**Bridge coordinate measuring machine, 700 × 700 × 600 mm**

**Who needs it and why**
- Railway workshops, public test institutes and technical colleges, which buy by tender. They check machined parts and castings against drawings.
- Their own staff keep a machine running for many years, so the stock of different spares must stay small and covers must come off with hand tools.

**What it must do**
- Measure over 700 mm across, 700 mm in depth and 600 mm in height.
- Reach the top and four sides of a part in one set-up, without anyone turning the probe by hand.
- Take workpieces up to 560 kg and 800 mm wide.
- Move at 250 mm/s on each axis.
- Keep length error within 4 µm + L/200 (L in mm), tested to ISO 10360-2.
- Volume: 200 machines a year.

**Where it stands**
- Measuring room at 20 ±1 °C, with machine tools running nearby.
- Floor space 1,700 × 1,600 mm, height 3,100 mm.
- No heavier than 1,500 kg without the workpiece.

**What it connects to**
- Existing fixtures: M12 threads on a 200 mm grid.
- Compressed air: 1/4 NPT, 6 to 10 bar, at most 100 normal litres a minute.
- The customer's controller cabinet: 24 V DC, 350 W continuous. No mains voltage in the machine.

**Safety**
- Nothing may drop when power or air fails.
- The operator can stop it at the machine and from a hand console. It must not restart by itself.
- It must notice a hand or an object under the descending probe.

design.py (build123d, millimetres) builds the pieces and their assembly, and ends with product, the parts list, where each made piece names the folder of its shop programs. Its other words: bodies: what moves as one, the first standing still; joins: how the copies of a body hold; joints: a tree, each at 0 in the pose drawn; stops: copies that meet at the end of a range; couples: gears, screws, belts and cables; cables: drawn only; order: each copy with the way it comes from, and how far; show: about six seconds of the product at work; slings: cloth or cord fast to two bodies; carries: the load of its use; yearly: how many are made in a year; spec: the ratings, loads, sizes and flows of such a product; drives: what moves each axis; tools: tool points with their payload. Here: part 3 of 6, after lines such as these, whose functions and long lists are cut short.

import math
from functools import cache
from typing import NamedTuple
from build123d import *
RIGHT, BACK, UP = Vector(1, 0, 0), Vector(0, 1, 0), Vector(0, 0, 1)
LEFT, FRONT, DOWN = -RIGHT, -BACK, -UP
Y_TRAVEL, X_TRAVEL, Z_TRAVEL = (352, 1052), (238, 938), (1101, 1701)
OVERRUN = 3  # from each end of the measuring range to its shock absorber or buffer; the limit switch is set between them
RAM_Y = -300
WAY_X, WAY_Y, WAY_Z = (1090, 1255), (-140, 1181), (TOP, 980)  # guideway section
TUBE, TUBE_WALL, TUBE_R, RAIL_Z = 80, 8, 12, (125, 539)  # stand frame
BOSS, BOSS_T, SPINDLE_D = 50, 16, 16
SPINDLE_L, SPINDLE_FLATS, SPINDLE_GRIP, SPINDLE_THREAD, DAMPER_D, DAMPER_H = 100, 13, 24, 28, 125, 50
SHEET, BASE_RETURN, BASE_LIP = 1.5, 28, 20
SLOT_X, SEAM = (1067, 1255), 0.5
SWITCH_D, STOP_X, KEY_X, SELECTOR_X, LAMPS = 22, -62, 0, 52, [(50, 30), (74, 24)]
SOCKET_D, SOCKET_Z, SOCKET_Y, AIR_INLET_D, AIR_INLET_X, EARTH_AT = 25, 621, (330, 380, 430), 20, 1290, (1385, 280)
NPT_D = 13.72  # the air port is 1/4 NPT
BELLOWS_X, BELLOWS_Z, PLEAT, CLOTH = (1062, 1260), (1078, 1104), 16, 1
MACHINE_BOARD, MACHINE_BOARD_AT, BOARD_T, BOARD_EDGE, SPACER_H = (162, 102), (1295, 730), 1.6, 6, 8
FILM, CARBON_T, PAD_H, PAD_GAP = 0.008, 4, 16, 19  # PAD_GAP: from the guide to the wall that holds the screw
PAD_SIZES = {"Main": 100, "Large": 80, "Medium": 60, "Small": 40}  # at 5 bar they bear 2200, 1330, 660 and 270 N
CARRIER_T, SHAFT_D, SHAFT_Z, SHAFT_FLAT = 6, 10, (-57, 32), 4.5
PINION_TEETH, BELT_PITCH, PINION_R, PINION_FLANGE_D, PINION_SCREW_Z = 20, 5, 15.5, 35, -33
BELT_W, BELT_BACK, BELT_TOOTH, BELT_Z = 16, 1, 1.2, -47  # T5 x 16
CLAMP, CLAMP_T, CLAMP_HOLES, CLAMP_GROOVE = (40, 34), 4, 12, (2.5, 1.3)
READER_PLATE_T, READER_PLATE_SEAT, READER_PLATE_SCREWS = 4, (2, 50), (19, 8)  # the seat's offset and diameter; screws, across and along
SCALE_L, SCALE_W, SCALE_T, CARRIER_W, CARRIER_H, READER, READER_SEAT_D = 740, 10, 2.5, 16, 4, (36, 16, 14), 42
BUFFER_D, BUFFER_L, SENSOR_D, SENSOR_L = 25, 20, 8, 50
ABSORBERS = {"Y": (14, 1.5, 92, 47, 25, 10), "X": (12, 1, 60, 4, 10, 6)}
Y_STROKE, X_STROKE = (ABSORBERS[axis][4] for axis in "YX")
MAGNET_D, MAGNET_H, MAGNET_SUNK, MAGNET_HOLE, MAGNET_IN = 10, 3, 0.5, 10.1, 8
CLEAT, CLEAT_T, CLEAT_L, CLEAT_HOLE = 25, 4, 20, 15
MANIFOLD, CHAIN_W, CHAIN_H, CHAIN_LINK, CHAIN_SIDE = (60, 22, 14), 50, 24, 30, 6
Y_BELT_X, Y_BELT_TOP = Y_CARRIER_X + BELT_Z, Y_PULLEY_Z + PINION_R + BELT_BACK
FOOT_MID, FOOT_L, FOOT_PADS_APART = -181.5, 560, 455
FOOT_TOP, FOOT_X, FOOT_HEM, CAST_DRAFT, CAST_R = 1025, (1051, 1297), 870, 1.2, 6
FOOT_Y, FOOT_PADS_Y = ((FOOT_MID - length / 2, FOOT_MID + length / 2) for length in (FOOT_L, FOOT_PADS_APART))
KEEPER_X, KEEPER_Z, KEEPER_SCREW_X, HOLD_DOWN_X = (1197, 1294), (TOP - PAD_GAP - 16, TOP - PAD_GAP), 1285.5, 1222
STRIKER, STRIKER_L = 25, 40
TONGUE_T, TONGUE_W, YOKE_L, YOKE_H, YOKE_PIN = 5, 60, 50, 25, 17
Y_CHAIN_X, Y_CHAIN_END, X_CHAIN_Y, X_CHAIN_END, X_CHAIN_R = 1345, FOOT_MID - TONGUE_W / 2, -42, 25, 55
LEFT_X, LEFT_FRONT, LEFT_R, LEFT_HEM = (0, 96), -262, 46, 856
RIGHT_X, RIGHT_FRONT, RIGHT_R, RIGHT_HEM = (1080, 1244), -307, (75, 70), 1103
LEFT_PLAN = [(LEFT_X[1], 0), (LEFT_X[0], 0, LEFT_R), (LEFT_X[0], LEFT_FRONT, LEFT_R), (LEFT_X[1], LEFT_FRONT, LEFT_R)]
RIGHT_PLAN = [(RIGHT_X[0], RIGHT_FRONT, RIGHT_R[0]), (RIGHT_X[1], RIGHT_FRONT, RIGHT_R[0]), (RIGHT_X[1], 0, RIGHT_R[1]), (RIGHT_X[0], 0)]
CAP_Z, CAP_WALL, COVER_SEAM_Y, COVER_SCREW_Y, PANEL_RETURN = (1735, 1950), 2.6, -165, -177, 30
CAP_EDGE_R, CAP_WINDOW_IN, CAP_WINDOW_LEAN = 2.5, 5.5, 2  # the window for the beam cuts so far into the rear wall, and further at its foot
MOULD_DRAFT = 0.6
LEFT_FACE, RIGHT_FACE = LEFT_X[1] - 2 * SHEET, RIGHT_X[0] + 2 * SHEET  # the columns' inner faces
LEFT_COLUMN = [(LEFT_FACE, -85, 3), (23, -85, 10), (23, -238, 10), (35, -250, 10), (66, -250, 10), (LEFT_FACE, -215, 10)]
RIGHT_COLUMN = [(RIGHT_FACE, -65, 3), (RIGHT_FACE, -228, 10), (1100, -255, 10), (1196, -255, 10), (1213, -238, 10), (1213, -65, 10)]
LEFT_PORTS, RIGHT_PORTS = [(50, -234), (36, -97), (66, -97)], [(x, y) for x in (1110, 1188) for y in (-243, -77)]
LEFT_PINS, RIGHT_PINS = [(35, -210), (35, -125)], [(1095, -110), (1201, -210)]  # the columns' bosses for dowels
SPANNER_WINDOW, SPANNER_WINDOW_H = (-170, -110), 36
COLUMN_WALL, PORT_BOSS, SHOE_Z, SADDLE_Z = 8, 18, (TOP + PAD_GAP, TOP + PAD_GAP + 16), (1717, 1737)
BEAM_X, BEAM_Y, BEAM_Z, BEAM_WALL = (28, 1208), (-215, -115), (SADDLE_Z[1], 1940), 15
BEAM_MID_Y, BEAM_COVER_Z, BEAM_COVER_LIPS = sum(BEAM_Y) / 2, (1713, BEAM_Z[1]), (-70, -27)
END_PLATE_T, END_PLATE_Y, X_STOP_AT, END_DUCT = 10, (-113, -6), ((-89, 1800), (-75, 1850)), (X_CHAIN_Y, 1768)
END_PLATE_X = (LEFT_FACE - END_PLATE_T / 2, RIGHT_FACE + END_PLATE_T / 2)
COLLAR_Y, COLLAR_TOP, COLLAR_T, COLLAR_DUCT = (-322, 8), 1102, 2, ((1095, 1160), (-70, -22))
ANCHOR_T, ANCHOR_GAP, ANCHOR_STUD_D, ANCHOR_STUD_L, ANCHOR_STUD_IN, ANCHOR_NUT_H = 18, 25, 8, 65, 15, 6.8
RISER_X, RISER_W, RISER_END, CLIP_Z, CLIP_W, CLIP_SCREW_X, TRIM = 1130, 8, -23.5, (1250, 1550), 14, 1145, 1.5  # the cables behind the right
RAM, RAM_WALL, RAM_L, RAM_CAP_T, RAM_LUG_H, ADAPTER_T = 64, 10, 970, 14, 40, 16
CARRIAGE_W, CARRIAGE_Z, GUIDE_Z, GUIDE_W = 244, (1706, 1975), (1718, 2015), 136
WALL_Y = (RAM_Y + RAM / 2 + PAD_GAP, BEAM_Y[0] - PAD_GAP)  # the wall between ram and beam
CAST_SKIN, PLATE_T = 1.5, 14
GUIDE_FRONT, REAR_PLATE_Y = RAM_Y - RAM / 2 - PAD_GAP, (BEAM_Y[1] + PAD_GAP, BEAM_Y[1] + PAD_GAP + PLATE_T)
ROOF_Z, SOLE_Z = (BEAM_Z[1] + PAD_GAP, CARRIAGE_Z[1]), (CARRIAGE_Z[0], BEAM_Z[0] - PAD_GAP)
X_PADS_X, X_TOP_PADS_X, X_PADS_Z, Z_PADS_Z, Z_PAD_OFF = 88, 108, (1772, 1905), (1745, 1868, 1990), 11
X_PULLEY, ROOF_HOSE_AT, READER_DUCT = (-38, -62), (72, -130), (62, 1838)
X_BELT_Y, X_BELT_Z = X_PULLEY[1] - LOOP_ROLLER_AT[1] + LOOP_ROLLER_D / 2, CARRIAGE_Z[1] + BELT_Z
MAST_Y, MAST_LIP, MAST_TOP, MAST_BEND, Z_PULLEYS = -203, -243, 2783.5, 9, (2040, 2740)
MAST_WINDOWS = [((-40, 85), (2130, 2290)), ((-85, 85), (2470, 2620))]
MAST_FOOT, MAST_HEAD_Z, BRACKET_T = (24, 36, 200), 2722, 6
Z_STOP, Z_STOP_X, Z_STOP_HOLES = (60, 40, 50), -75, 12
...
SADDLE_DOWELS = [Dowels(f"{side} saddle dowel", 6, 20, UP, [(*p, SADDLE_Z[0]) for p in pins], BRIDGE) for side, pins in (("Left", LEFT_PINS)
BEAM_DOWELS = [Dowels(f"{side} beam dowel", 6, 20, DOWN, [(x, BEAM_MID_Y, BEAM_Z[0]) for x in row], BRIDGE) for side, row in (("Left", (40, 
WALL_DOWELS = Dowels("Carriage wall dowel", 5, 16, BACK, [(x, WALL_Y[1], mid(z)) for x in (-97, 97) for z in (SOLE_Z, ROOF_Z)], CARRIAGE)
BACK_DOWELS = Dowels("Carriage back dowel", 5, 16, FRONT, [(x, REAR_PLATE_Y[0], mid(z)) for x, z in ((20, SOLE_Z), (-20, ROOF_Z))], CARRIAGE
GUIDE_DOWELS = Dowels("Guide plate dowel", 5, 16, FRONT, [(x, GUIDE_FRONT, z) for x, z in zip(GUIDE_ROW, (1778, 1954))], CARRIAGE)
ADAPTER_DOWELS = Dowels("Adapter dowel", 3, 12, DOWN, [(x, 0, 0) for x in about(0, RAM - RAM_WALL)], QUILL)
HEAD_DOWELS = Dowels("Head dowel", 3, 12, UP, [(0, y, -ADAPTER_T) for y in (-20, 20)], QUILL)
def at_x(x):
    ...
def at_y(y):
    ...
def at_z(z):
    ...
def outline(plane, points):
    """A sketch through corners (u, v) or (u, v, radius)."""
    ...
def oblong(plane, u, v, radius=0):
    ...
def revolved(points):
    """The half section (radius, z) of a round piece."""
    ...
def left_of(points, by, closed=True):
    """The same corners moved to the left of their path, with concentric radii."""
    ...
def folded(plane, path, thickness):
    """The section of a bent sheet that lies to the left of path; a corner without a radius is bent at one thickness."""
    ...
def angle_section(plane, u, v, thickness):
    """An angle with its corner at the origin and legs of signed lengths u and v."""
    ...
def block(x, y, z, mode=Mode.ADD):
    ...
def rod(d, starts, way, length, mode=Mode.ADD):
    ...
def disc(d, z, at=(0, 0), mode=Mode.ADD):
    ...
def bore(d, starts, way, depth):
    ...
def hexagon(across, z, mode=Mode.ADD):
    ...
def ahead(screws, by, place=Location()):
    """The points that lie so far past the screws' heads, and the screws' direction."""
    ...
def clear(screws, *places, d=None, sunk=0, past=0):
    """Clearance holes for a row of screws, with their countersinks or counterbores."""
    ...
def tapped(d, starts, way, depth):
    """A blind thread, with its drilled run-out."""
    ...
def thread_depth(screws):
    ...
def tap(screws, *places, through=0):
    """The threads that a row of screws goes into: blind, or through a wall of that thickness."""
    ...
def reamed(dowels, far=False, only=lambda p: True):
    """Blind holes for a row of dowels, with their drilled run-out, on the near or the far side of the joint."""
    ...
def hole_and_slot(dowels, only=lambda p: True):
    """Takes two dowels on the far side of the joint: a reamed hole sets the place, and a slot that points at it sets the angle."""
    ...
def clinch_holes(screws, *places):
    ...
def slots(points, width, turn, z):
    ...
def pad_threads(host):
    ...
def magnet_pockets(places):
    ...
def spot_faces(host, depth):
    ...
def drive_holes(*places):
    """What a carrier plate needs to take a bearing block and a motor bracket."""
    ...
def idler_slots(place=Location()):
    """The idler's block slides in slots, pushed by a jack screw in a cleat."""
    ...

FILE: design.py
@cache
def make_belt_yoke():
    """Ties the belt to the foot's tongue, hard along the travel; across it the belt's own run gives way."""
    with BuildPart() as yoke:
        block(about(0, YOKE_L), about(0, CLAMP[1]), (-YOKE_H, 0))
        tap(YOKE_SCREWS, YOKE.inverse() * YOKE_SIDE)
        tap(CLAMP_SCREWS)
    return yoke.part


@cache
def make_belt_anchor():
    """Stands on a stud through the end plate: the outer nut pushes it out and tensions the belt to 200 N, the inner nut locks it."""
    with BuildPart() as anchor:
        block(about(0, CLAMP[0]), about(0, CLAMP[1]), (-ANCHOR_T, BELT_BACK))
        block(about(0, CLAMP[0]), about(0, BELT_W + 0.2), (0, BELT_BACK), Mode.SUBTRACT)
        bore(CLAMP_SCREWS.d, [(*p, BELT_BACK) for p in CLAMP_SEATS], DOWN, ANCHOR_T + BELT_BACK)
        tapped(ANCHOR_STUD_D, [(CLAMP[0] / 2, 0, -ANCHOR_T / 2)], LEFT, ANCHOR_STUD_IN + 3)
    return anchor.part


@cache
def make_drive_tongue():
    """Bent from one plate: the tongue that the belt pulls edgewise, with slots for the belt's height, and the arm that leads the cable chain."""
    top, x = KEEPER_Z[0], Y_BELT_X + CLAMP[1] / 2
    path = [(Y_CHAIN_X + CHAIN_W / 2, top), (x, top, 2.4 * TONGUE_T), (x, Y_BELT_TOP + YOKE_PIN - 11)]
    with BuildPart() as tongue:
        extrude(folded(at_y(FOOT_MID), path, TONGUE_T), TONGUE_W / 2, both=True)
        extrude(YOKE_SIDE * slots(YOKE_SCREWS.seats, CLEARANCE[5], 90, 0), TONGUE_T, mode=Mode.SUBTRACT)
        clear(TONGUE_SCREWS)
        clear(Y_CHAIN_SCREWS)
    return tongue.part


@cache
def make_scale_carrier():
    with BuildPart() as carrier:
        block(about(0, SCALE_L), about(0, CARRIER_W), (0, CARRIER_H))
        block(about(0, SCALE_L), about(0, SCALE_W + 0.4), (CARRIER_H - SCALE_T, CARRIER_H), Mode.SUBTRACT)
    return carrier.part


@cache
def make_scale():
    with BuildPart() as glass:
        block(about(0, SCALE_L - 4), about(0, SCALE_W), (CARRIER_H - SCALE_T, CARRIER_H))
    return glass.part


@cache
def make_reader():
    with BuildPart() as reader:
        block(about(0, READER[0]), about(0, READER[1]), (-READER[2], 0))
        chamfer(reader.edges().filter_by(Axis.Z), 1.5)
        tapped(3, [(x, 0, 0) for x in READER_HOLES], DOWN, 8)
    return reader.part


@cache
def make_reader_plate():
    """Carries the Z read head; its screws lie beside the ram, where a driver reaches them through the guide plate."""
    (across, along), x, y = READER_PLATE_SCREWS, READER[0] / 2, READER[1] / 2
    with BuildPart() as plate:
        extrude(outline(Plane.XY, [(-x, -y, 2), (x, -y, 2), (x, y + 4, 4), (along + 4, across + 5, 6), (-along - 4, across + 5, 6), (-x, y + 4, 4)]), READER_PLATE_T, dir=UP)
        clear(Z_READER_SCREWS)
        clear(PLATE_SCREWS, d=4.8)
    return plate.part


@cache
def make_buffer():
    with BuildPart() as buffer:
        disc(BUFFER_D, (0, BUFFER_L))
        fillet(buffer.edges().sort_by(Axis.Z)[-1], 2)
        disc(6, (-6, 0))
    return buffer.part


@cache
def make_absorber(axis):
    """A hydraulic shock absorber with its rod out, as one piece"""
    d, _, body, out, stroke, button = ABSORBERS[axis]
    with BuildPart() as absorber:
        disc(d, (out - body, out))
        chamfer(absorber.edges().filter_by(GeomType.CIRCLE), 0.8)
        disc(4, (out, out + stroke))
        disc(d - 3, (out + stroke, out + stroke + button))
    return absorber.part


@cache
def make_striker():
    with BuildPart() as striker:
        block((0, STRIKER_L), about(0, STRIKER), (0, STRIKER))
        clear(STRIKER_SCREWS, sunk=7)
    return striker.part


@cache
def make_limit_switch():
    with BuildPart() as switch:
        disc(SENSOR_D, (-SENSOR_L, 0))
    return switch.part


@cache
def make_magnet():
    with BuildPart() as magnet:
        disc(MAGNET_D, (0, MAGNET_H))
        chamfer(magnet.edges().filter_by(GeomType.CIRCLE), 0.2)
    return magnet.part


@cache
def make_manifold():
    length, width, height = MANIFOLD
    with BuildPart() as manifold:
        block(about(0, length), about(0, width), (0, height))
        fillet(manifold.edges().filter_by(Axis.X).group_by(Axis.Z)[-1], 1.5)
        bore(6, [(-length / 2, 2, height / 2)], RIGHT, length)
        bore(4, [(x, width / 2, height / 2) for x in (-12, 0, 12)], FRONT, width / 2 - 2)
        clear(MANIFOLD_SCREWS)
    return manifold.part


@cache
def make_chain_end():
    """The end link of an energy chain; the links between are drawn with the cables"""
    with BuildPart() as link:
        block((0, CHAIN_LINK + 10), about(0, CHAIN_W), (0, CHAIN_H))
        fillet(link.edges().filter_by(Axis.Y).group_by(Axis.X)[-1], CHAIN_H / 2 - 2)
        block((0, CHAIN_LINK + 10), about(0, CHAIN_W - 2 * CHAIN_SIDE), (CHAIN_FLOOR, CHAIN_H), Mode.SUBTRACT)
        bore(4, [(*p, 0) for p in CHAIN_HOLES], UP, CHAIN_FLOOR)
    return link.part


# ================================================================ bridge
def drafted(height, angle=CAST_DRAFT):
    return height * math.tan(math.radians(angle))


@cache
def foot_casting(stock=0):
    """An open channel that straddles the guideway; stock lies on its top and the keeper's seat."""
    (x0, x1), top, under = FOOT_X, FOOT_TOP + stock, WAY_Z[1] + PAD_GAP - CAST_SKIN
    left, right, low = WAY_X[0] - PAD_GAP, WAY_X[1] + PAD_GAP, KEEPER_Z[1] - stock
    section = [(x0 - drafted(stock), top), (x0 + drafted(FOOT_TOP - FOOT_HEM), FOOT_HEM, 3), (left - drafted(under - FOOT_HEM), FOOT_HEM, 3), (left, under, CAST_R),
               (right, under, CAST_R), (right + drafted(under - low), low), (x1 - drafted(FOOT_TOP - low), low), (x1 + drafted(stock), top)]
    side = [(FOOT_Y[0] - drafted(stock), top), (FOOT_Y[0] + drafted(FOOT_TOP - low), low), (FOOT_Y[1] - drafted(FOOT_TOP - low), low), (FOOT_Y[1] + drafted(stock), top)]
    with BuildPart() as casting:
        extrude(outline(at_y(FOOT_Y[0] - 1), section), span(FOOT_Y) + 2, dir=BACK)
        extrude(outline(at_x(x0 - 1), side), span(FOOT_X) + 2, dir=RIGHT, mode=Mode.INTERSECT)
    return casting.part


@cache
def make_drive_foot():
    with BuildPart() as foot:
        add(foot_casting())
        pad_threads("Drive foot")
        spot_faces("Drive foot", 12)
        clear(FOOT_SCREWS)
        bore(22, *ahead(FOOT_SCREWS, -3), 3)
        bore(READER_SEAT_D, [Y_READER.position], DOWN, 3)
        clear(READER_SCREWS[0], Y_READER, d=4.5)
        tap(KEEPER_SCREWS)
        tap(MANIFOLD_SCREWS, Y_MANIFOLD)
        bore(22, [(*FOOT_HOSE_AT, FOOT_TOP)], DOWN, 30)
        bore(13.5, [(*FOOT_LEAD_AT, FOOT_TOP)], DOWN, 30)
        magnet_pockets(Y_MAGNETS)
        tap(STRIKER_SCREWS, *STRIKERS)
        reamed(FOOT_DOWELS)
    return foot.part


@cache
def make_keeper():
    """Closes the foot under the guideway's overhang and carries the hold-down pads."""
    with BuildPart() as keeper:
        block(KEEPER_X, about(FOOT_MID, FOOT_L - 20), KEEPER_Z)
        pad_threads("Keeper")
        clear(KEEPER_SCREWS, sunk=7)
        tap(TONGUE_SCREWS, through=span(KEEPER_Z))
    return keeper.part


def beside(vertices, ports, d):
    """The two corners where each screw port of an extrusion meets its wall."""
    on_rim = lambda v: any(abs(math.dist((v.X, v.Y), p) - d / 2) < 0.001 for p in ports)
    return [v for v in vertices if on_rim(v) and not any(abs(v.Y - p[1]) < 0.001 and abs(v.X - p[0] - d / 2) < 0.001 for p in ports)]


def column_section(z, shape, ports):
    with BuildSketch(at_z(z)) as sketch:
        add(outline(Plane.XY, shape))
        add(outline(Plane.XY, [(*p[:2], 4) for p in left_of(shape, COLUMN_WALL)]), mode=Mode.SUBTRACT)
        with Locations(*ports):
            Circle(PORT_BOSS / 2)
        fillet(beside(sketch.vertices(), ports, PORT_BOSS), 2)
    return sketch.sketch


@cache
def make_left_column():
    with BuildPart() as column:
        extrude(column_section(SHOE_Z[1], LEFT_COLUMN, LEFT_PORTS + LEFT_PINS), SADDLE_Z[0] - SHOE_Z[1], dir=UP)
        tap(SHOE_SCREWS)
        tap(SADDLE_SCREWS[0])
        reamed(SADDLE_DOWELS[0])
        tap(COLUMN_SCREWS[0], through=COLUMN_WALL)
        block((LEFT_FACE - COLUMN_WALL, LEFT_FACE), SPANNER_WINDOW, (SHOE_Z[1], SHOE_Z[1] + SPANNER_WINDOW_H), Mode.SUBTRACT)  # reaches the pad's screw and locknut
    return column.part

@cache
def make_right_column():
    with BuildPart() as column:
        extrude(column_section(FOOT_TOP, RIGHT_COLUMN, RIGHT_PORTS + RIGHT_PINS), SADDLE_Z[0] - FOOT_TOP, dir=UP)
        tap(FOOT_SCREWS)
        tap(SADDLE_SCREWS[1])
        hole_and_slot(FOOT_DOWELS)
        reamed(SADDLE_DOWELS[1])
        tap(COLUMN_SCREWS[1], through=COLUMN_WALL)
        tap(CLEAT_SCREWS, *COLLAR_CLEATS, through=COLUMN_WALL)
        tap(CLIP_SCREWS, *CLIPS, through=COLUMN_WALL)
    return column.part


@cache
def make_shoe():
    with BuildPart() as shoe:
        extrude(outline(at_z(SHOE_Z[0]), LEFT_COLUMN), span(SHOE_Z), dir=UP)
        pad_threads("Shoe")
        clear(SHOE_SCREWS)
    return shoe.part


def saddle(shape, side):
    """Joins the beam to a column, and reaches back to carry the end plate."""
    with BuildPart() as plate:
        extrude(outline(at_z(SADDLE_Z[0]), shape), span(SADDLE_Z), dir=UP)
        clear(SADDLE_SCREWS[side])
        clear(BEAM_SCREWS[side], sunk=9)
        hole_and_slot(SADDLE_DOWELS[side])
        hole_and_slot(BEAM_DOWELS[side])
        clear(END_PLATE_SCREWS, Pos(END_PLATE_X[side], 0, 0), sunk=7)
    return plate.part


@cache
def make_left_saddle():
    return saddle([(LEFT_FACE, -6, 3), (LEFT_FACE - 18, -6, 3), (LEFT_FACE - 18, -85, 12), *LEFT_COLUMN[1:]], 0)


@cache
def make_right_saddle():
    return saddle([(RIGHT_FACE, -6, 3), *RIGHT_COLUMN[1:], (RIGHT_FACE + 18, -65, 12), (RIGHT_FACE + 18, -6, 3)], 1)


@cache
def make_end_plate():
    face, t = -END_PLATE_T / 2, END_PLATE_T
    with BuildPart() as plate:
        block(about(0, t), END_PLATE_Y, (BEAM_Z[0], BEAM_Z[1] - 1))
        extrude(oblong(at_x(face), (X_BELT_Y - 1.5, X_BELT_Y + 10), (X_BELT_Z - BELT_W / 2 - 6, BEAM_Z[1] + 6), 4), t, dir=RIGHT, mode=Mode.SUBTRACT)
        extrude(oblong(at_x(face), about(END_DUCT[0], 46), about(END_DUCT[1], 22), 8), t, dir=RIGHT, mode=Mode.SUBTRACT)
        for d, spot in zip((ABSORBERS["X"][0], SENSOR_D), X_STOP_AT):
            bore(d, [(face, *spot)], RIGHT, t)
        bore(CLEARANCE[ANCHOR_STUD_D], [(face, X_BELT_Y - ANCHOR_T / 2, X_BELT_Z)], RIGHT, t)
        clear(END_CLEAT_SCREWS, Pos(-END_PLATE_X[0], 0, 0) * END_CLEATS[0])
        bore(CLEAT_SCREWS.d, [(face, -SHEET - CLEAT_HOLE, z) for z in BEAM_CLEAT_Z], RIGHT, t)
        tap(END_PLATE_SCREWS)
    return plate.part


def column_cover(path, hem, side):
    """Open on its inner side, so that it springs off over the column for service."""
    with BuildPart() as cover:
        extrude(folded(at_z(hem), path, SHEET), CAP_Z[0] - hem, dir=UP)
        clear(COLUMN_SCREWS[side])
        clear(COLUMN_BACK_SCREWS[side], d=5.5)
    return cover.part


@cache
def make_left_column_cover():
    return column_cover([(LEFT_X[1] - SHEET, 0), *LEFT_PLAN[1:], (LEFT_X[1], COVER_SEAM_Y)], LEFT_HEM, 0)


@cache
def make_right_column_cover():
    return column_cover([(RIGHT_X[0], COVER_SEAM_Y), *RIGHT_PLAN[:3], (RIGHT_X[0] + SHEET, 0)], RIGHT_HEM, 1)


def column_panel(path, hem, side):
    with BuildPart() as panel:
        extrude(folded(at_z(hem), path, SHEET), CAP_Z[0] - hem, dir=UP)
        clear(COLUMN_SCREWS[side])
        clinch_holes(COLUMN_BACK_SCREWS[side])
    return panel.part


@cache
def make_left_column_panel():
    x = LEFT_X[1] - SHEET
    return column_panel([(x, COVER_SCREW_Y - 12), (x, -SHEET), (x - PANEL_RETURN, -SHEET)], LEFT_HEM, 0)


@cache
def make_right_column_panel():
    x = RIGHT_X[0] + SHEET
    return column_panel([(x + PANEL_RETURN, -SHEET), (x, -SHEET), (x, COVER_SCREW_Y - 12)], RIGHT_HEM, 1)


def boss(d, starts, way, length, mode=Mode.ADD):
    """Moulded bosses or holes that narrow along way."""
    with Locations(*[frame(p, way) for p in starts]):
        Cone(d / 2 + drafted(length, MOULD_DRAFT), d / 2, length, align=(Align.CENTER, Align.CENTER, Align.MIN), mode=mode)


@cache
def cap_form(side, inset=0):
    """A cap as a solid, or the room inside its wall, whose corner is rounded with half that wall."""
    low = CAP_Z[0] + SEAM
    with BuildPart() as form:
        loft([outline(at_z(z), left_of((LEFT_PLAN, RIGHT_PLAN)[side], inset + drafted(z - low, MOULD_DRAFT))) for z in (low, CAP_Z[1] - inset)], ruled=True)
        fillet(form.edges().group_by(Axis.Z)[-1], inset / 2 if inset else CAP_EDGE_R)
    return form.part


def cap_window(side):
    """The window for the beam, at its foot and at its head: z, x of its edge in the rear wall, y of its edge in the inner wall."""
    face, out = ((LEFT_X[1], 1), (RIGHT_X[0], -1))[side]
    return [(z, face - out * (CAP_WINDOW_IN + by), BEAM_Y[0] - 1) for z, by in ((CAP_Z[0], CAP_WINDOW_LEAN), (BEAM_Z[1] + 1, 0))]


def cap(side):
    """Its top is notched for the carriage's top pad at the end of the absorber's stroke"""
    pad = X_TRAVEL[side] + (OVERRUN + X_STROKE + X_TOP_PADS_X) * (-1, 1)[side]
    with BuildPart() as shell:
        add(cap_form(side))
        add(cap_form(side, CAP_WALL), mode=Mode.SUBTRACT)
        loft([oblong(at_z(z), sorted((x, mid(BEAM_X))), (y, 3)) for z, x, y in cap_window(side)], ruled=True, mode=Mode.SUBTRACT)
        boss(PAD_SIZES["Medium"] + 6, [(pad, BEAM_MID_Y, BEAM_Z[1])], UP, CAP_Z[1] - BEAM_Z[1], Mode.SUBTRACT)
        boss(10, *ahead(CAP_SCREWS[side], 1), CAP_Z[1] - BEAM_Z[1] - 1)
        clear(CAP_SCREWS[side])
    return shell.part


@cache
def make_left_cap():
    return cap(0)


@cache
def make_right_cap():
    return cap(1)


@cache
def make_beam_cover():
    (z0, z1), x0 = BEAM_COVER_Z, LEFT_X[1] + SEAM
    with BuildPart() as cover:
        extrude(folded(at_x(x0), [(BEAM_COVER_LIPS[0], z0), (0, z0), (0, z1), (BEAM_COVER_LIPS[1], z1)], SHEET), RIGHT_X[0] - SEAM - x0, dir=RIGHT)
        clear(COVER_CLEAT_SCREWS, *BEAM_CLEATS)
        clear(CHAIN_FOOT_SCREWS, X_CHAIN)
    return cover.part


@cache
def make_collar():
    """Closes the housing's slot round the column, and takes the ends of both bellows."""
    (y0, y1), under = COLLAR_Y, COLLAR_TOP - COLLAR_T
    with BuildPart() as collar:
        extrude(folded(at_x(BELLOWS_X[0]), [(y1, BELLOWS_Z[0] + 1), (y1, COLLAR_TOP), (y0, COLLAR_TOP), (y0, BELLOWS_Z[0] + 1)], COLLAR_T), span(BELLOWS_X), dir=RIGHT)
        extrude(outline(at_z(under), left_of(RIGHT_COLUMN, -1)), COLLAR_T, dir=UP, mode=Mode.SUBTRACT)
        extrude(oblong(at_z(under), *COLLAR_DUCT, 5), COLLAR_T, dir=UP, mode=Mode.SUBTRACT)
        clear(COLLAR_SCREWS, *COLLAR_CLEATS)
    return collar.part


@cache
def make_edge_grommet():
    """Lines the collar's opening for the cables"""
    duct = lambda z, by: oblong(at_z(z), *((a - by, b + by) for a, b in COLLAR_DUCT), 5 + by)
    with BuildPart() as grommet:
        extrude(duct(COLLAR_TOP, 3), TRIM, dir=UP)
        extrude(duct(COLLAR_TOP, 0), COLLAR_T + 1, dir=DOWN)
        extrude(duct(COLLAR_TOP, -TRIM), 5, both=True, mode=Mode.SUBTRACT)
        split(bisect_by=at_y(RIGHT_COLUMN[0][1] + 2), keep=Keep.BOTTOM)
    return grommet.part


@cache
def make_cable_clip():
    depth = RISER_END - RIGHT_COLUMN[0][1]
    with BuildPart() as clip:
        extrude(oblong(Plane.XY, about(RISER_X, RISER_W + 2 * TRIM), (0, depth + TRIM), 3 + TRIM), CLIP_W / 2, both=True)
        block((RISER_X, CLIP_SCREW_X + 7), (0, TRIM), about(0, CLIP_W))
        extrude(oblong(Plane.XY, about(RISER_X, RISER_W), (TRIM, depth), 3), CLIP_W / 2, both=True, mode=Mode.SUBTRACT)
        clear(CLIP_SCREWS)
    return clip.part


# ================================================================ carriage
@cache
def carriage_casting(stock=0):
    """The wall between beam and ram, with the two ribs of the ram's guide; stock lies on its back and on the ribs' ends."""
    back, face, tip = WALL_Y[1] + stock, WALL_Y[0] - CAST_SKIN, GUIDE_FRONT - stock
    x, w, (z0, z1) = TOWER_W / 2 - SHEET, GUIDE_W / 2 + 8, CARRIAGE_Z
    wall = [(-x, z0, 4), (x, z0, 4), (x, z1 + 3, 4), (w, z1 + 3, CAST_R), (w, GUIDE_Z[1], 4), (-w, GUIDE_Z[1], 4), (-w, z1 + 3, CAST_R), (-x, z1 + 3, 4)]
    with BuildPart() as casting:
        loft([outline(at_y(y), left_of(wall, drafted(WALL_Y[1] - y))) for y in (back, face)], ruled=True)
        for side in (-1, 1):
            root = sorted((side * (RAM / 2 + PAD_GAP), side * GUIDE_W / 2))
            rib = [(root[0], GUIDE_Z[0], 4), (root[1], GUIDE_Z[0], 4), (root[1], GUIDE_Z[1] - 6, 4), (root[0], GUIDE_Z[1] - 6, 4)]
            loft([outline(at_y(y), left_of(rib, drafted(face - y))) for y in (face, tip)], ruled=True)
        fillet([e for e in casting.edges() if abs(e.center().Y - face) < 0.01 and abs(e.center().X) < GUIDE_W / 2 + 1 and GUIDE_Z[0] - 1 < e.center().Z < GUIDE_Z[1] - 5], 3)
    return casting.part


@cache
def make_carriage():
    with BuildPart() as carriage:
        add(carriage_casting())
        pad_threads("Carriage")
        spot_faces("Carriage", 4)
        clear(WALL_SCREWS)
        bore(13, *ahead(WALL_SCREWS, -3), 3)
        tap(GUIDE_SCREWS)
        tap(TOE_SCREWS, *TOES)
        bore(READER_PLATE_SEAT[1], [(Z_READER * Pos(0, READER_PLATE_SEAT[0], READER_PLATE_T)).position], FRONT, READER_PLATE_T + 3)
        tap(PLATE_SCREWS, Z_READER, through=span(WALL_Y) - READER_PLATE_T)
        reamed(WALL_DOWELS)
        reamed(GUIDE_DOWELS)
    return carriage.part


@cache
def make_carriage_roof():
    with BuildPart() as roof:
        block(about(0, CARRIAGE_W), (WALL_Y[1], REAR_PLATE_Y[0]), ROOF_Z)
        pad_threads("Carriage roof")
        for screws in (WALL_SCREWS, BACK_SCREWS):
            tap(screws)
        for screws, places in ((MAST_FOOT_SCREWS, []), (X_UNIT_SCREWS, [X_UNIT]), (MANIFOLD_SCREWS, [X_MANIFOLD]), (CLEAT_SCREWS, TOWER_CLEATS)):
            tap(screws, *places, through=span(ROOF_Z))
        bore(22, [(*ROOF_HOSE_AT, ROOF_Z[0])], UP, span(ROOF_Z))
        hole_and_slot(WALL_DOWELS, only=lambda p: p.Z > BEAM_Z[1])
        reamed(BACK_DOWELS, far=True, only=lambda p: p.Z > BEAM_Z[1])
    return roof.part


@cache
def make_carriage_sole():
    with BuildPart() as sole:
        block(about(0, CARRIAGE_W), (WALL_Y[1], REAR_PLATE_Y[0]), SOLE_Z)
        pad_threads("Carriage sole")
        extrude(oblong(at_z(SOLE_Z[0]), (-50, 50), about(BEAM_MID_Y, 80), 12), span(SOLE_Z), dir=UP, mode=Mode.SUBTRACT)
        for screws in (WALL_SCREWS, BACK_SCREWS):
            tap(screws)
        hole_and_slot(WALL_DOWELS, only=lambda p: p.Z < BEAM_Z[0])
        reamed(BACK_DOWELS, far=True, only=lambda p: p.Z < BEAM_Z[0])
    return sole.part


@cache
def make_carriage_back():
    with BuildPart() as back:
        block(about(0, CARRIAGE_W), REAR_PLATE_Y, (CARRIAGE_Z[0] - 2, CARRIAGE_Z[1]))
        pad_threads("Carriage back")
        clear(BACK_SCREWS, sunk=7)
        clear(READER_SCREWS[1], X_READER, d=4.5)
        tap(CHAIN_ARM_SCREWS, through=PLATE_T)
        bore(22, [(READER_DUCT[0], REAR_PLATE_Y[0], READER_DUCT[1])], BACK, PLATE_T)
        magnet_pockets(X_MAGNETS)
        reamed(BACK_DOWELS)
    return back.part


@cache
def make_guide_plate():
    with BuildPart() as plate:
        block(about(0, GUIDE_W), (GUIDE_FRONT - PLATE_T, GUIDE_FRONT), (FRONT_HEM, GUIDE_Z[1]))
        pad_threads("Guide plate")
        clear(GUIDE_SCREWS)
        hole_and_slot(GUIDE_DOWELS)
        bore(9, [(p.X, GUIDE_FRONT, p.Z) for p in ahead(PLATE_SCREWS, 0, Z_READER)[0]], FRONT, PLATE_T)  # for the driver of the read head's screws
        tap(APRON_SCREWS)
        tap(MANIFOLD_SCREWS, Z_MANIFOLD, through=PLATE_T)
        extrude(oblong(at_y(GUIDE_FRONT), (-22, 22), about(X_PADS_Z[1], 30), 8), PLATE_T, dir=FRONT, mode=Mode.SUBTRACT)
    return plate.part


@cache
def make_chain_arm():
    with BuildPart() as arm:
        extrude(angle_section(Plane((CHAIN_ARM_X[0], REAR_PLATE_Y[1], X_CHAIN_TOP), BACK, RIGHT), *CHAIN_ARM, CLEAT_T), span(CHAIN_ARM_X), dir=RIGHT)
        clear(X_CHAIN_SCREWS)
        clear(CHAIN_ARM_SCREWS)
    return arm.part


@cache
def make_mast():
    x, back = TOWER_W / 2 - SHEET, MAST_Y + CARRIER_T
    with BuildPart() as mast:
        section = folded(at_z(CARRIAGE_Z[1]), [(x, MAST_LIP), (x, back, MAST_BEND + CARRIER_T), (-x, back, MAST_BEND + CARRIER_T), (-x, MAST_LIP)], CARRIER_T)
        extrude(section, MAST_TOP - CARRIAGE_Z[1], dir=UP)
        block((-x, x), (MAST_LIP, WALL_Y[1] + 1), (CARRIAGE_Z[1], CARRIAGE_Z[1] + 6), Mode.SUBTRACT)
        for u, v in MAST_WINDOWS:
            extrude(oblong(at_y(MAST_Y), u, v, 15), CARRIER_T, dir=BACK, mode=Mode.SUBTRACT)
        drive_holes(Z_UNIT)
        idler_slots(Z_IDLER)
        for screws, places in ((MAST_SCREWS, []), (MAST_HEAD_SCREWS, []), (TOWER_SCREWS[0], []), (TOWER_SCREWS[1], []), (Z_STOP_SCREWS, Z_STOPS),
                               (CARRIAGE_BOARD_SCREWS, [CARRIAGE_BOARD_PLACE]), (REGULATOR_SCREWS, [REGULATOR])):
            tap(screws, *places, through=CARRIER_T)
    return mast.part


@cache
def make_mast_foot():
    with BuildPart() as foot:
        extrude(angle_section(Plane((0, MAST_Y, CARRIAGE_Z[1]), BACK, RIGHT), -MAST_FOOT[0], MAST_FOOT[1], BRACKET_T), MAST_FOOT[2] / 2, both=True)
        clear(MAST_FOOT_SCREWS)
        clear(MAST_SCREWS)
    return foot.part


@cache
def make_mast_head():
    """Reaches forward over the ram and holds the balance cylinder's rod end."""
    half, tip = MAST_FOOT[2] / 2, RAM_Y - 20
    with BuildPart() as head:
        extrude(folded(Plane.YZ, [(MAST_Y, MAST_HEAD_Z), (MAST_Y, MAST_TOP, MAST_BEND + BRACKET_T), (tip, MAST_TOP)], BRACKET_T), half, both=True)
        block((-42, 42), (MAST_Y - 22, MAST_Y), (MAST_HEAD_Z, MAST_TOP), Mode.SUBTRACT)
        for side in (-1, 1):
            extrude(outline(at_z(MAST_TOP), [(side * 20, tip), (side * half, tip), (side * half, MAST_Y - 45)]), BRACKET_T, dir=DOWN, mode=Mode.SUBTRACT)
        bore(ROD_HOLE, [(0, RAM_Y, MAST_TOP)], DOWN, BRACKET_T)  # the rod finds its line with the ram raised
        clear(MAST_HEAD_SCREWS)
        tap(LID_SPACER_SCREWS, through=BRACKET_T)
    return head.part


@cache
def make_rod_end():
    """Hangs under the mast head, takes the hollow rod and lets the air into it from the side."""
    with BuildPart() as end:
        block(about(0, ROD_END), about(0, ROD_END), (0, ROD_END_H))
        tapped(ROD_SCREW.d, [(0, 0, ROD_END_H)], DOWN, thread_depth(ROD_SCREW))
        bore(CYLINDER_ROD, [(0, 0, 0)], UP, ROD_IN + 2)
        bore(5, [(0, 0, 0)], UP, ROD_PORT + 3)
        bore(5, [(ROD_END / 2, 0, ROD_PORT)], LEFT, 6)
        bore(4.2, [(ROD_END / 2, 0, ROD_PORT)], LEFT, ROD_END / 2)
    return end.part


@cache
def make_z_stop():
    with BuildPart() as stop:
        extrude(angle_section(Plane((0, 0, -BRACKET_T), BACK, RIGHT), -Z_STOP[0], Z_STOP[1], BRACKET_T), Z_STOP[2] / 2, both=True)
        clear(Z_STOP_SCREWS)
        for d, side in ((6, 1), (SENSOR_D, -1)):
            bore(d, [(side * Z_STOP_HOLES, BELT_Z, 0)], DOWN, BRACKET_T)
    return stop.part


# ================================================================ tower covers
def tower_side(side):
    """Comes off sideways: its front lip has open slots."""
    x, rear, top = TOWER_W / 2, -SHEET, LID_Z
    path = [(side * TOWER_LIPS[0], TOWER_FRONT), (side * x, TOWER_FRONT), (side * x, rear, TOWER_R), (side * TOWER_LIPS[1], rear)][::side]
    y0, y1, window = TOWER_PAD_WINDOW
    shape = [(1, TOWER_HEM), (y1, TOWER_HEM), (y1, window, 3), (y0, window, 3), (y0, TOWER_Z[0], 3), (y0 - 25, TOWER_Z[0]), (TOWER_FRONT + 12, TOWER_TOE),
             (TOWER_FRONT - 1, TOWER_TOE), (TOWER_FRONT - 1, top), (1, top)]
    with BuildPart() as panel:
        extrude(folded(at_z(TOWER_Z[0]), path, SHEET), top - TOWER_Z[0], dir=UP)
        extrude(outline(Plane.YZ, shape), TOWER_W, both=True, mode=Mode.INTERSECT)
        clear(TOWER_SCREWS[side > 0])
        clear(TOE_SCREWS, TOES[side > 0])
        clear(COVER_CLEAT_SCREWS, TOWER_CLEATS[side > 0])
        with BuildSketch(at_y(TOWER_FRONT)):
            with Locations(*[(u - side * 6, z) for u, _, z in FRONT_SCREWS.seats if u * side > 0]):
                SlotCenterToCenter(12, SHOULDER_D + 0.5)
        extrude(amount=SHEET, dir=BACK, mode=Mode.SUBTRACT)
        clinch_holes(TOWER_BACK_SCREWS)
    return panel.part


@cache
def make_left_tower_side():
    return tower_side(-1)


@cache
def make_right_tower_side():
    return tower_side(1)


@cache
def make_tower_back():
    with BuildPart() as back:
        block(about(0, TOWER_W - 2 * TOWER_R + 4), (-SHEET, 0), (TOWER_HEM, LID_Z))
        clear(TOWER_BACK_SCREWS, d=5.5)
    return back.part


def bow(z, inset, back):
    """The plan of the tower's rounded front, from its apex back to y = back."""
    x, sag = FRONT_W / 2, FRONT_STEP - FRONT_APEX
    radius = (x * x + sag * sag) / (2 * sag)
    with BuildSketch(at_z(z)) as sketch:
        with Locations((0, FRONT_APEX + radius)):
            Circle(radius - inset)
        add(oblong(Plane.XY, (inset - x, x - inset), (FRONT_APEX - 1, back)), mode=Mode.INTERSECT)
        fillet(sketch.vertices().filter_by(lambda v: abs(v.X) > x - inset - 1 and v.Y < FRONT_STEP + 5), 6 - inset)
    return sketch.sketch


@cache
def make_tower_front():
    height = LID_Z - FRONT_HEM
    with BuildPart() as front:
        with BuildSketch(at_z(FRONT_HEM)) as section:
            add(bow(0, 0, TOWER_FRONT))
            add(bow(0, FRONT_WALL, TOWER_FRONT - FRONT_FLANGE), mode=Mode.SUBTRACT)
            add(oblong(Plane.XY, about(0, 2 * TOWER_LIPS[0]), (TOWER_FRONT - FRONT_FLANGE, TOWER_FRONT)), mode=Mode.SUBTRACT)
            with Locations(*FRONT_PORTS):
                Circle(FRONT_PORT_D / 2)
            fillet(beside(section.vertices(), FRONT_PORTS, FRONT_PORT_D), 2)
        extrude(section.sketch, height, dir=UP)
        tap(FRONT_SCREWS, through=FRONT_FLANGE)
        tap(LID_SCREWS)
        tap(APRON_SCREWS)
    return front.part


@cache
def make_tower_lid():
    x = TOWER_W / 2
    with BuildPart() as lid:
        extrude(outline(at_z(LID_Z), [(-x, TOWER_FRONT, 3), (x, TOWER_FRONT, 3), (x, 0, TOWER_R), (-x, 0, TOWER_R)]), SHEET, dir=UP)
        extrude(bow(LID_Z, 0, TOWER_FRONT + 1), SHEET, dir=UP)
        clear(LID_SCREWS)
        clear(LID_SPACER_SCREWS)
    return lid.part


@cache
def make_tower_apron():
    """Closes the tower from below, round the ram."""
    z = FRONT_HEM - SHEET
    with BuildPart() as apron:
        extrude(oblong(at_z(z), about(0, TOWER_W - 4), (TOWER_FRONT + 2, WALL_Y[0] - 9), 3), SHEET, dir=UP)
        extrude(bow(z, 0, TOWER_FRONT - SEAM), SHEET, dir=UP)
        block(about(0, 2 * TOWER_LIPS[0] - 2), (TOWER_FRONT - 1, TOWER_FRONT + 3), (z, FRONT_HEM))
        extrude(oblong(at_z(z), about(0, RAM + 8), (RAM_Y - RAM / 2 - 4, WALL_Y[1]), 4), SHEET, dir=UP, mode=Mode.SUBTRACT)
        bore(SENSOR_D + 0.3, [(*p, z) for p in GUARDS], UP, SHEET)
        clear(APRON_SCREWS)
    return apron.part


@cache
def make_light_barrier():
    with BuildPart() as barrier:
        disc(16, (-14, 0))
        fillet(barrier.edges().sort_by(Axis.Z)[0], 3)
        disc(SENSOR_D, (0, 10))
    return barrier.part


# ================================================================ ram and probe head
@cache
def make_ram_cap():
    """Takes the balance cylinder, the belt and, with its ear, both buffers"""
    half, belt, lug = RAM / 2, MAST_Y + BELT_Z - RAM_Y, -PINION_R - BELT_BACK
    ear, rear = Z_STOP_X - Z_STOP[2] / 2 + 2, belt + CLAMP[1] / 2
    plan = [(-half, -half, 2), (half, -half, 2), (half, half, 2), (18, half), (8, half - 5.5, 10), (lug, half - 5.5, 5.5), (lug, rear), (ear, rear, 5), (ear, half + 1, 5), (-half, 0, 12)]
    with BuildPart() as top:
        extrude(outline(at_z(RAM_L), plan), RAM_CAP_T, dir=UP)
        block((lug - 10, lug), (rear - CLAMP[1], rear), (RAM_L + RAM_CAP_T, RAM_L + RAM_LUG_H))
        bore(CYLINDER_NOSE, [(0, 0, RAM_L)], UP, RAM_CAP_T)  # M20 x 1.5
        bore(GLAND_D, [(*RAM_CABLE_AT, RAM_L)], UP, RAM_CAP_T)  # M12 x 1.5
        magnet_pockets(Z_MAGNETS)
        clear(RAM_CAP_SCREWS)
        for upper in (False, True):
            row = CLAMP_SCREWS._replace(seats=[p for p in CLAMP_SCREWS.seats if (p[0] > 0) == upper])
            tap(row, RAM_LUG, through=10 * upper)
    return top.part

@cache
def make_balance_cylinder():
    with BuildPart() as barrel:
        disc(CYLINDER_D, (RAM_L - CYLINDER_L, RAM_L))
        disc(CYLINDER_NOSE, (RAM_L, RAM_L + RAM_CAP_T))
        bore(CYLINDER_BORE, [(0, 0, RAM_L - 8)], DOWN, CYLINDER_L - 14)
        bore(CYLINDER_ROD + 0.1, [(0, 0, RAM_L - CYLINDER_L)], UP, CYLINDER_L + RAM_CAP_T)
    return barrel.part


@cache
def make_balance_piston():
    top = Z_TRAVEL[0] - OVERRUN + RAM_L - 18
    with BuildPart() as piston:
        disc(CYLINDER_BORE - 0.1, (top - 18, top))
        disc(CYLINDER_ROD, (top, ROD_END_Z + ROD_IN))
        disc(ROD_BORE, (top + 2, ROD_END_Z + ROD_IN), mode=Mode.SUBTRACT)
        bore(2, [(0, 0, top + 4)], RIGHT, CYLINDER_ROD)
    return piston.part


@cache
def make_regulator():
    with BuildPart() as regulator:
        block((-17, 17), (-32, 32), (0, 4))
        block((-17, 17), (-19, 19), (4, 38))
        rod(32, [(17, 0, 21)], RIGHT, 30)
        rod(18, [(47, 0, 21)], RIGHT, 16)
        disc(20, (38, 68))  # pressure switch
        clear(REGULATOR_SCREWS)
    return regulator.part


@cache
def make_air_unit():
    """Shut-off valve, two filters, regulator with gauge and pressure switch, on their wall plate."""
    with BuildPart() as unit:
        block(about(0, MACHINE_BOARD[0]), about(0, MACHINE_BOARD[1]), (0, 3))
        block((-70, 70), (-5, 33), (3, 55))
        rod(34, [(x, -5, 32) for x in (-22, 16)], FRONT, 68)
        rod(30, [(x, 33, 32) for x in (-52, 20)], BACK, 36)
        disc(36, (55, 72), (20, 14))
        block((42, 66), (33, 70), (16, 46))
        clear(AIR_UNIT_SCREWS)
    return unit.part


@cache
def make_head_adapter():
    with BuildPart() as adapter:
        block(about(0, RAM), about(0, RAM), (-ADAPTER_T, 0))
        chamfer(adapter.edges().filter_by(Axis.Z), 1)
        bore(14, [(0, 0, 0)], DOWN, ADAPTER_T)
        clear(ADAPTER_SCREWS)
        clear(HEAD_SCREWS)
        hole_and_slot(ADAPTER_DOWELS)
        hole_and_slot(HEAD_DOWELS)
    return adapter.part


@cache
def make_head_body():
    with BuildPart() as body:
        extrude(oblong(at_z(HEAD_NECK), about(0, HEAD_W), about(0, HEAD_W), 22), -ADAPTER_T - HEAD_NECK, dir=UP)
        chamfer(body.edges().group_by(Axis.Z)[0], 2)
        for z in (-ADAPTER_T - 8, -ADAPTER_T - 36):
            extrude(oblong(at_z(z), about(0, HEAD_W + 2), about(0, HEAD_W + 2)), 1, dir=UP, mode=Mode.SUBTRACT)
            extrude(oblong(at_z(z), about(0, HEAD_W - 1.5), about(0, HEAD_W - 1.5), 21.5), 1, dir=UP)
        bore(20.1, [(0, 0, HEAD_NECK)], UP, 30)
        tap(HEAD_SCREWS)
        reamed(HEAD_DOWELS)
    return body.part


@cache
def make_head_swivel():
    with BuildPart() as swivel:
        with Locations((0, 0, HEAD_CENTRE)):
            Sphere(HEAD_BALL / 2)
        disc(HEAD_PLATE_D, (HEAD_CENTRE, HEAD_NECK - 0.1))
        split(bisect_by=at_y(HEAD_FACE), keep=Keep.BOTTOM)
        disc(20, (HEAD_CENTRE, HEAD_NECK + 29))
        bore(16.1, [(0, HEAD_FACE, HEAD_CENTRE)], BACK, 25)
    return swivel.part


@cache
def make_head_plate():
    with BuildPart() as plate:
        rod(HEAD_PLATE_D, [(0, HEAD_FACE - 0.1, HEAD_CENTRE)], FRONT, 20)
        rod(40, [(0, HEAD_FACE - 20, HEAD_CENTRE)], FRONT, 22)
        chamfer(plate.edges().filter_by(GeomType.CIRCLE).sort_by(Axis.Y)[0], 5)
        disc(19, (PROBE_Z[1], HEAD_CENTRE), (0, PROBE_Y))
        rod(16, [(0, HEAD_FACE - 1, HEAD_CENTRE)], BACK, 25)
        tapped(8, [(0, PROBE_Y, PROBE_Z[1])], UP, 8)
    return plate.part


@cache
def make_probe():
    with BuildPart() as probe:
        disc(PROBE_D, PROBE_Z)
        chamfer(probe.edges().sort_by(Axis.Z)[0], 3)
        disc(8, (PROBE_Z[1], PROBE_Z[1] + 5))
        tapped(3, [(0, 0, PROBE_Z[0])], UP, 5)  # M3 stylus thread
    return probe.part


@cache
def make_stylus():
    with BuildPart() as stylus:
        disc(3, (0, 3.5))
        disc(4, (-5, 0))
        disc(1.5, (-STYLUS_L, -5))
        with Locations((0, 0, -STYLUS_L)):
            Sphere(RUBY_D / 2)
    return stylus.part


# ================================================================ console and reference sphere
def desk_shell(inset, rim, far):
    """The console's plan, inset at the height rim and drafted toward the height far."""
    insets = {rim: inset, far: inset + drafted(abs(far - rim), MOULD_DRAFT)}
    return [oblong(at_z(z), about(0, CONSOLE[0] - 2 * by), about(0, CONSOLE[1] - 2 * by), 9 - by) for z, by in insets.items()]


@cache
def console_base_room():
    with BuildPart() as room:
        loft(desk_shell(CONSOLE_STEP + CONSOLE_WALL, CONSOLE_RIM, CONSOLE_Z[0] + CONSOLE_WALL), ruled=True)
        fillet(room.faces().sort_by(Axis.Z)[0].edges(), CONSOLE_WALL / 2)
        boss(7.5, [(*p, CONSOLE_Z[0]) for p in CONSOLE_BOARD_HOLES], UP, CONSOLE_BOARD_Z - CONSOLE_Z[0], Mode.SUBTRACT)
        boss(11, [(*p, CONSOLE_Z[0]) for p in CONSOLE_BOSSES], UP, CONSOLE_Z[1] - CONSOLE_Z[0], Mode.SUBTRACT)
        rod(2.3, *ahead(CONSOLE_BOARD_SCREWS, BOARD_T - 1), 8.3)
    return room.part


@cache
def make_console_base():
    z0, z1, _ = CONSOLE_Z
    with BuildPart() as base:
        loft(desk_shell(CONSOLE_STEP, CONSOLE_RIM, z0), ruled=True)
        fillet(base.faces().sort_by(Axis.Z)[0].edges(), CONSOLE_EDGE_R)
        add(console_base_room(), mode=Mode.SUBTRACT)
        boss(7, [(*p, z0) for p in CONSOLE_BOSSES], UP, z1 - z0 - CONSOLE_SCREWS.grip, Mode.SUBTRACT)
        clear(CONSOLE_SCREWS)
        bore(GLAND_HOLE, [(CONSOLE[0] / 2, *GLAND_AT)], LEFT, 3 * CONSOLE_WALL)
    return base.part


@cache
def console_top_room():
    z = CONSOLE_Z[1]
    with BuildPart() as room:
        loft(desk_shell(CONSOLE_WALL, z, z + 60), ruled=True)
        split(bisect_by=Plane(DESK_TOP).offset(-CONSOLE_WALL), keep=Keep.BOTTOM)
        fillet(room.faces().sort_by(Axis.Z)[-1].edges(), CONSOLE_WALL / 2)
        boss(6.2, [(*p, z + 60) for p in CONSOLE_BOSSES], DOWN, 60, Mode.SUBTRACT)
    return room.part


@cache
def make_console_top():
    upright = lambda spots: [(DESK_TOP * Pos(*p[:2], -CONSOLE_WALL / 2)).position + UP * 6 for p in spots]
    with BuildPart() as top:
        loft(desk_shell(0, CONSOLE_Z[1], CONSOLE_Z[1] + 60), ruled=True)
        split(bisect_by=Plane(DESK_TOP), keep=Keep.BOTTOM)
        fillet(top.faces().sort_by(Axis.Z)[-1].edges(), CONSOLE_EDGE_R)
        add(console_top_room(), mode=Mode.SUBTRACT)
        bore(2.3, *ahead(CONSOLE_SCREWS, CONSOLE_SCREWS.grip), 11)
        screws = [(x + u, y + v) for x, y in JOYSTICKS for u, v, _ in JOYSTICK_SCREWS.seats]
        for d, spots in ((JOYSTICK_HOLE, JOYSTICKS), (SWITCH_D + 0.5, [CONSOLE_STOP]), (8.5, [CONSOLE_KNOB]), (3.6, screws)):
            bore(d, upright(spots), DOWN, 12)
        with Locations(*upright([DISPLAY_AT])):
            Box(40, 10, 24, mode=Mode.SUBTRACT)  # for the keypad's tail
    return top.part


@cache
def make_keypad():
    keys = [(x, y) for x in (42, 60, 78) for y in range(-54, 55, 18)] + [(x, y) for x in range(-78, 25, 20) for y in (-52, 34, 52)] + [(x, y) for x in (-78,) for y in (-26, -8, 10)]
    with BuildPart() as keypad:
        extrude(oblong(Plane.XY, about(0, KEYPAD[0]), about(0, KEYPAD[1]), 5), 1, dir=UP)
        with Locations(*[(*p, 1.6) for p in keys]):
            Box(KEY, KEY - 2, 1.2)
    return keypad.part


@cache
def make_display():
    with BuildPart() as display:
        block(about(DISPLAY_AT[0], DISPLAY[0]), about(DISPLAY_AT[1], DISPLAY[1]), (1, 2.5))
    return display.part


@cache
def make_joystick():
    boot = [(21, 5), (21, 10), (16, 13), (17, 17), (12, 21), (13, 25), (8, 30), (8, 35), (5.5, 39)]
    with BuildPart() as joystick:
        revolve(revolved([(0, -28), (18, -28), (18, 5), *boot, (5.5, 52), (9, 60), (9, 84, 5), (0, 84)]), Axis.Z)
        extrude(oblong(Plane.XY, (-23, 23), (-23, 23), 4), 6, dir=UP)
        bore(3, [(*p[:2], 0) for p in JOYSTICK_SCREWS.seats], UP, 5)
    return joystick.part


def switch_body(head):
    """A 22 mm panel switch: the head's half section above the panel, and the contact block below."""
    return revolved([(0, -38), (9.5, -38), (9.5, -16), (SWITCH_D / 2, -16), (SWITCH_D / 2, 0), *head])


@cache
def make_stop_button():
    with BuildPart() as button:
        revolve(switch_body([(13, 0), (13, 9), (10, 9), (10, 13), (16, 13), (16, 23, 5), (0, 24)]), Axis.Z)
    return button.part


@cache
def make_stop_ring():
    with BuildPart() as ring:
        disc(48, (0, 1))
        bore(SWITCH_D + 0.3, [(0, 0, 0)], UP, 1)
    return ring.part


@cache
def make_key_switch():
    with BuildPart() as switch:
        revolve(switch_body([(14.5, 0), (14.5, 6), (12, 9), (0, 9)]), Axis.Z)
        block((-1, 1), (-4, 4), (9, 16))
        rod(22, [(-1.5, 0, 25)], RIGHT, 3)
    return switch.part


@cache
def make_selector():
    with BuildPart() as switch:
        revolve(switch_body([(15, 0), (15, 7), (12, 10), (0, 10)]), Axis.Z)
        extrude(oblong(at_z(10), (-3.5, 3.5), (-13, 13), 3), 13, dir=UP)
    return switch.part


@cache
def make_lamp():
    with BuildPart() as lamp:
        revolve(revolved([(0, -20), (4, -20), (4, 0), (5, 0), (5, 3.5, 2.5), (0, 4)]), Axis.Z)
    return lamp.part


@cache
def make_potentiometer():
    with BuildPart() as pot:
        disc(20, (-CONSOLE_WALL - 12, -CONSOLE_WALL))
        disc(8, (-CONSOLE_WALL, 4.5))
        disc(6, (4.5, 16))
    return pot.part


@cache
def make_knob():
    with BuildPart() as knob:
        revolve(revolved([(8, 1), (11, 1), (9.5, 20, 2), (0, 20), (0, 16), (3, 16), (3, 6), (8, 6)]), Axis.Z)
    return knob.part


@cache
def make_socket():
    with BuildPart() as socket:
        hexagon(30, (0, 4))
        disc(26, (4, 16))
        disc(SOCKET_D, (-16, 0))
        bore(22, [(0, 0, 16)], DOWN, 10)
        block((-1, 1), (9.5, 11.5), (6, 16))  # key
    return socket.part


@cache
def make_air_inlet():
    with BuildPart() as inlet:
        hexagon(26, (0, 14))
        disc(AIR_INLET_D, (-16, 0))
        bore(NPT_D, [(0, 0, 14)], DOWN, 10)
        bore(8, [(0, 0, -16)], UP, 30)
    return inlet.part


@cache
def make_sphere_base():
    with BuildPart() as base:
        disc(SPHERE_BASE_D, (0, SPHERE_BASE_T), (0, SPHERE_BASE_Y))
        chamfer(base.edges().sort_by(Axis.Z)[-1], 2)
        clear(SPHERE_SCREW)
        bore(8, [(*SPHERE_POST_AT, 0)], UP, SPHERE_BASE_T)
    return base.part


@cache
def make_sphere_post():
    r, h = SPHERE_POST_D / 2, SPHERE_POST_H
    with BuildPart() as post:
        revolve(revolved([(0, -SPHERE_STUD), (3.2, -SPHERE_STUD), (4, 0.8 - SPHERE_STUD), (4, -2.5), (3.1, -2.5), (3.1, 0), (r, 0), (r, h - 3), (r - 3, h), (0, h)]), Axis.Z)  # M8 stud
        tapped(STEM_D, [(0, 0, h)], DOWN, STEM_THREAD + 3)
    return post.part


STEM_WAY = Vector(0, math.sin(math.radians(STEM_BEND)), math.cos(math.radians(STEM_BEND)))
STEM_END = Vector(0, STEM_R * (1 - STEM_WAY.Z), STEM_RISE + STEM_R * STEM_WAY.Y) + STEM_WAY * STEM_REACH


@cache
def make_sphere_stem():
    with BuildPart() as stem:
        with BuildLine(Plane.YZ):
            Line((0, -STEM_THREAD), (0, STEM_RISE))
            JernArc((0, STEM_RISE), (0, 1), STEM_R, -STEM_BEND)
            Line((STEM_END.Y - STEM_WAY.Y * STEM_REACH, STEM_END.Z - STEM_WAY.Z * STEM_REACH), (STEM_END.Y, STEM_END.Z))
        with BuildSketch(at_z(-STEM_THREAD)):
            Circle(STEM_D / 2)
        sweep()
    return stem.part


@cache
def make_reference_sphere():
    with BuildPart() as sphere:
        with Locations((0, 0, 4)):
            Sphere(SPHERE_D / 2)
        bore(STEM_D + 0.1, [(0, 0, 0)], DOWN, SPHERE_D)
    return sphere.part


# ================================================================ standard parts
@cache
def make_screw(kind, d, length):
    key = {2.9: 2, 3: 2.5, 4: 3, 5: 4, 6: 5, 8: 6, 12: 10}[d] * (1 if kind == CAP else 0.8)
    if kind == CAP:
        r = {3: 5.5, 4: 7, 5: 8.5, 6: 10, 8: 13}[d] / 2
        head = [(d / 2, 0), (r, 0), (r, 0.9 * d), (r - 0.1 * d, d), (0, d)]
    elif kind == SUNK:
        head = [(d / 2, -0.62 * d), (1.12 * d, 0), (0, 0)]
    else:
        r, h = 0.95 * d, (0.55 if kind == BUTTON else 0.83) * d
        head = [(d / 2, 0), (r, 0), (r, 0.15 * h), (0.88 * r, 0.45 * h), (0.65 * r, 0.8 * h), (0.42 * r, h), (0, h)]
    tip = 0.12 * d
    with BuildPart() as screw:
        revolve(revolved([(0, -length), (d / 2 - tip, -length), (d / 2, tip - length), *head]), Axis.Z)
        hexagon(key * 0.8, (head[-1][1] - 0.4 * d, head[-1][1]), Mode.SUBTRACT)
    return screw.part


@cache
def make_shoulder_screw():
    with BuildPart() as screw:
        disc(8.5, (0, 2.4))
        disc(SHOULDER_D, (-SHOULDER_L, 0))
        disc(FRONT_SCREWS.d, (-FRONT_SCREWS.length, 0))
        block((-5, 5), about(0, 1.2), (1.2, 2.4), Mode.SUBTRACT)
    return screw.part


@cache
def make_dowel(d, length):
    with BuildPart() as pin:
        disc(d, (0, length))
        chamfer(pin.edges().filter_by(GeomType.CIRCLE), d / 10)
    return pin.part


@cache
def make_anchor_stud():
    with BuildPart() as stud:
        disc(ANCHOR_STUD_D, (-ANCHOR_STUD_L, 0))
        chamfer(stud.edges().sort_by(Axis.Z)[0], 0.6)
    return stud.part


@cache
def make_set_screw(d, length):
    with BuildPart() as screw:
        disc(d, (-length, 0))
        chamfer(screw.edges().sort_by(Axis.Z)[0], 0.12 * d)
        hexagon(d / 2, (-d / 2, 0), Mode.SUBTRACT)
    return screw.part


@cache
def make_nut(d, across, height):
    with BuildPart() as nut:
        hexagon(across, (0, height))
        bore(d, [(0, 0, 0)], UP, height)
    return nut.part


@cache
def make_washer(inside, outside, thickness):
    with BuildPart() as washer:
        disc(outside, (0, thickness))
        bore(inside, [(0, 0, 0)], UP, thickness)
    return washer.part


@cache
def make_damper():
    r = DAMPER_D / 2
    with BuildPart() as damper:
        revolve(revolved([(0, -BOSS_T), (SPINDLE_D / 2, -BOSS_T), (SPINDLE_D / 2, 0), (r, 0), (r, 5), (r - 8, DAMPER_H / 2, 30), (r, DAMPER_H - 5), (r, DAMPER_H), (0, DAMPER_H)]), Axis.Z)
    return damper.part


@cache
def make_clinch_nut():
    with BuildPart() as nut:
        disc(7.9, (0, 2))
        disc(CLINCH_HOLE, (-0.9, 0))
        bore(4, [(0, 0, -1)], UP, 3)
    return nut.part


@cache
def make_spacer(height):
    with BuildPart() as spacer:
        disc(8, (0, height))
        bore(4.3, [(0, 0, 0)], UP, height)
    return spacer.part


@cache
def make_rubber_foot():
    with BuildPart() as foot:
        revolve(revolved([(0, -CONSOLE_Z[0]), (8.4, -CONSOLE_Z[0]), (10, 0), (0, 0)]), Axis.Z)
    return foot.part


@cache
def make_gland():
    with BuildPart() as gland:
        disc(GLAND_D, (-8, 5.5))
        hexagon(15, (0, 3.5))
        revolve(revolved([(0, 5.5), (8.4, 5.5), (8.4, 16), (6, 22), (0, 22)]), Axis.Z)
        bore(6, [(0, 0, -8)], UP, 30)
    return gland.part


# ================================================================ where each copy sits
STAND_UNDER, STAND_TOP = RAIL_Z[0] - TUBE / 2, RAIL_Z[1] + TUBE / 2
RIGID, SPRUNG = [p for p in PADS if not p.preload], [p for p in PADS if p.preload]
LAST = [pad for pad, _ in RING_ENDS]
TEED = [p for p in PADS if p not in LAST]
ROD_END_SEAT = CARRIAGE.at((0, RAM_Y, ROD_END_Z))
ROD_ELBOW = ROD_END_SEAT.at((ROD_END / 2, 0, ROD_PORT), RIGHT, UP)
ANCHOR_STUDS = [BRIDGE.by(place).at((CLAMP[0] / 2, 0, -ANCHOR_T / 2), RIGHT) for place in ANCHORS]
SLOPED, STEM = DESK.by(DESK_TOP), SPHERE.at((*SPHERE_POST_AT, SPHERE_BASE_T + SPHERE_POST_H))
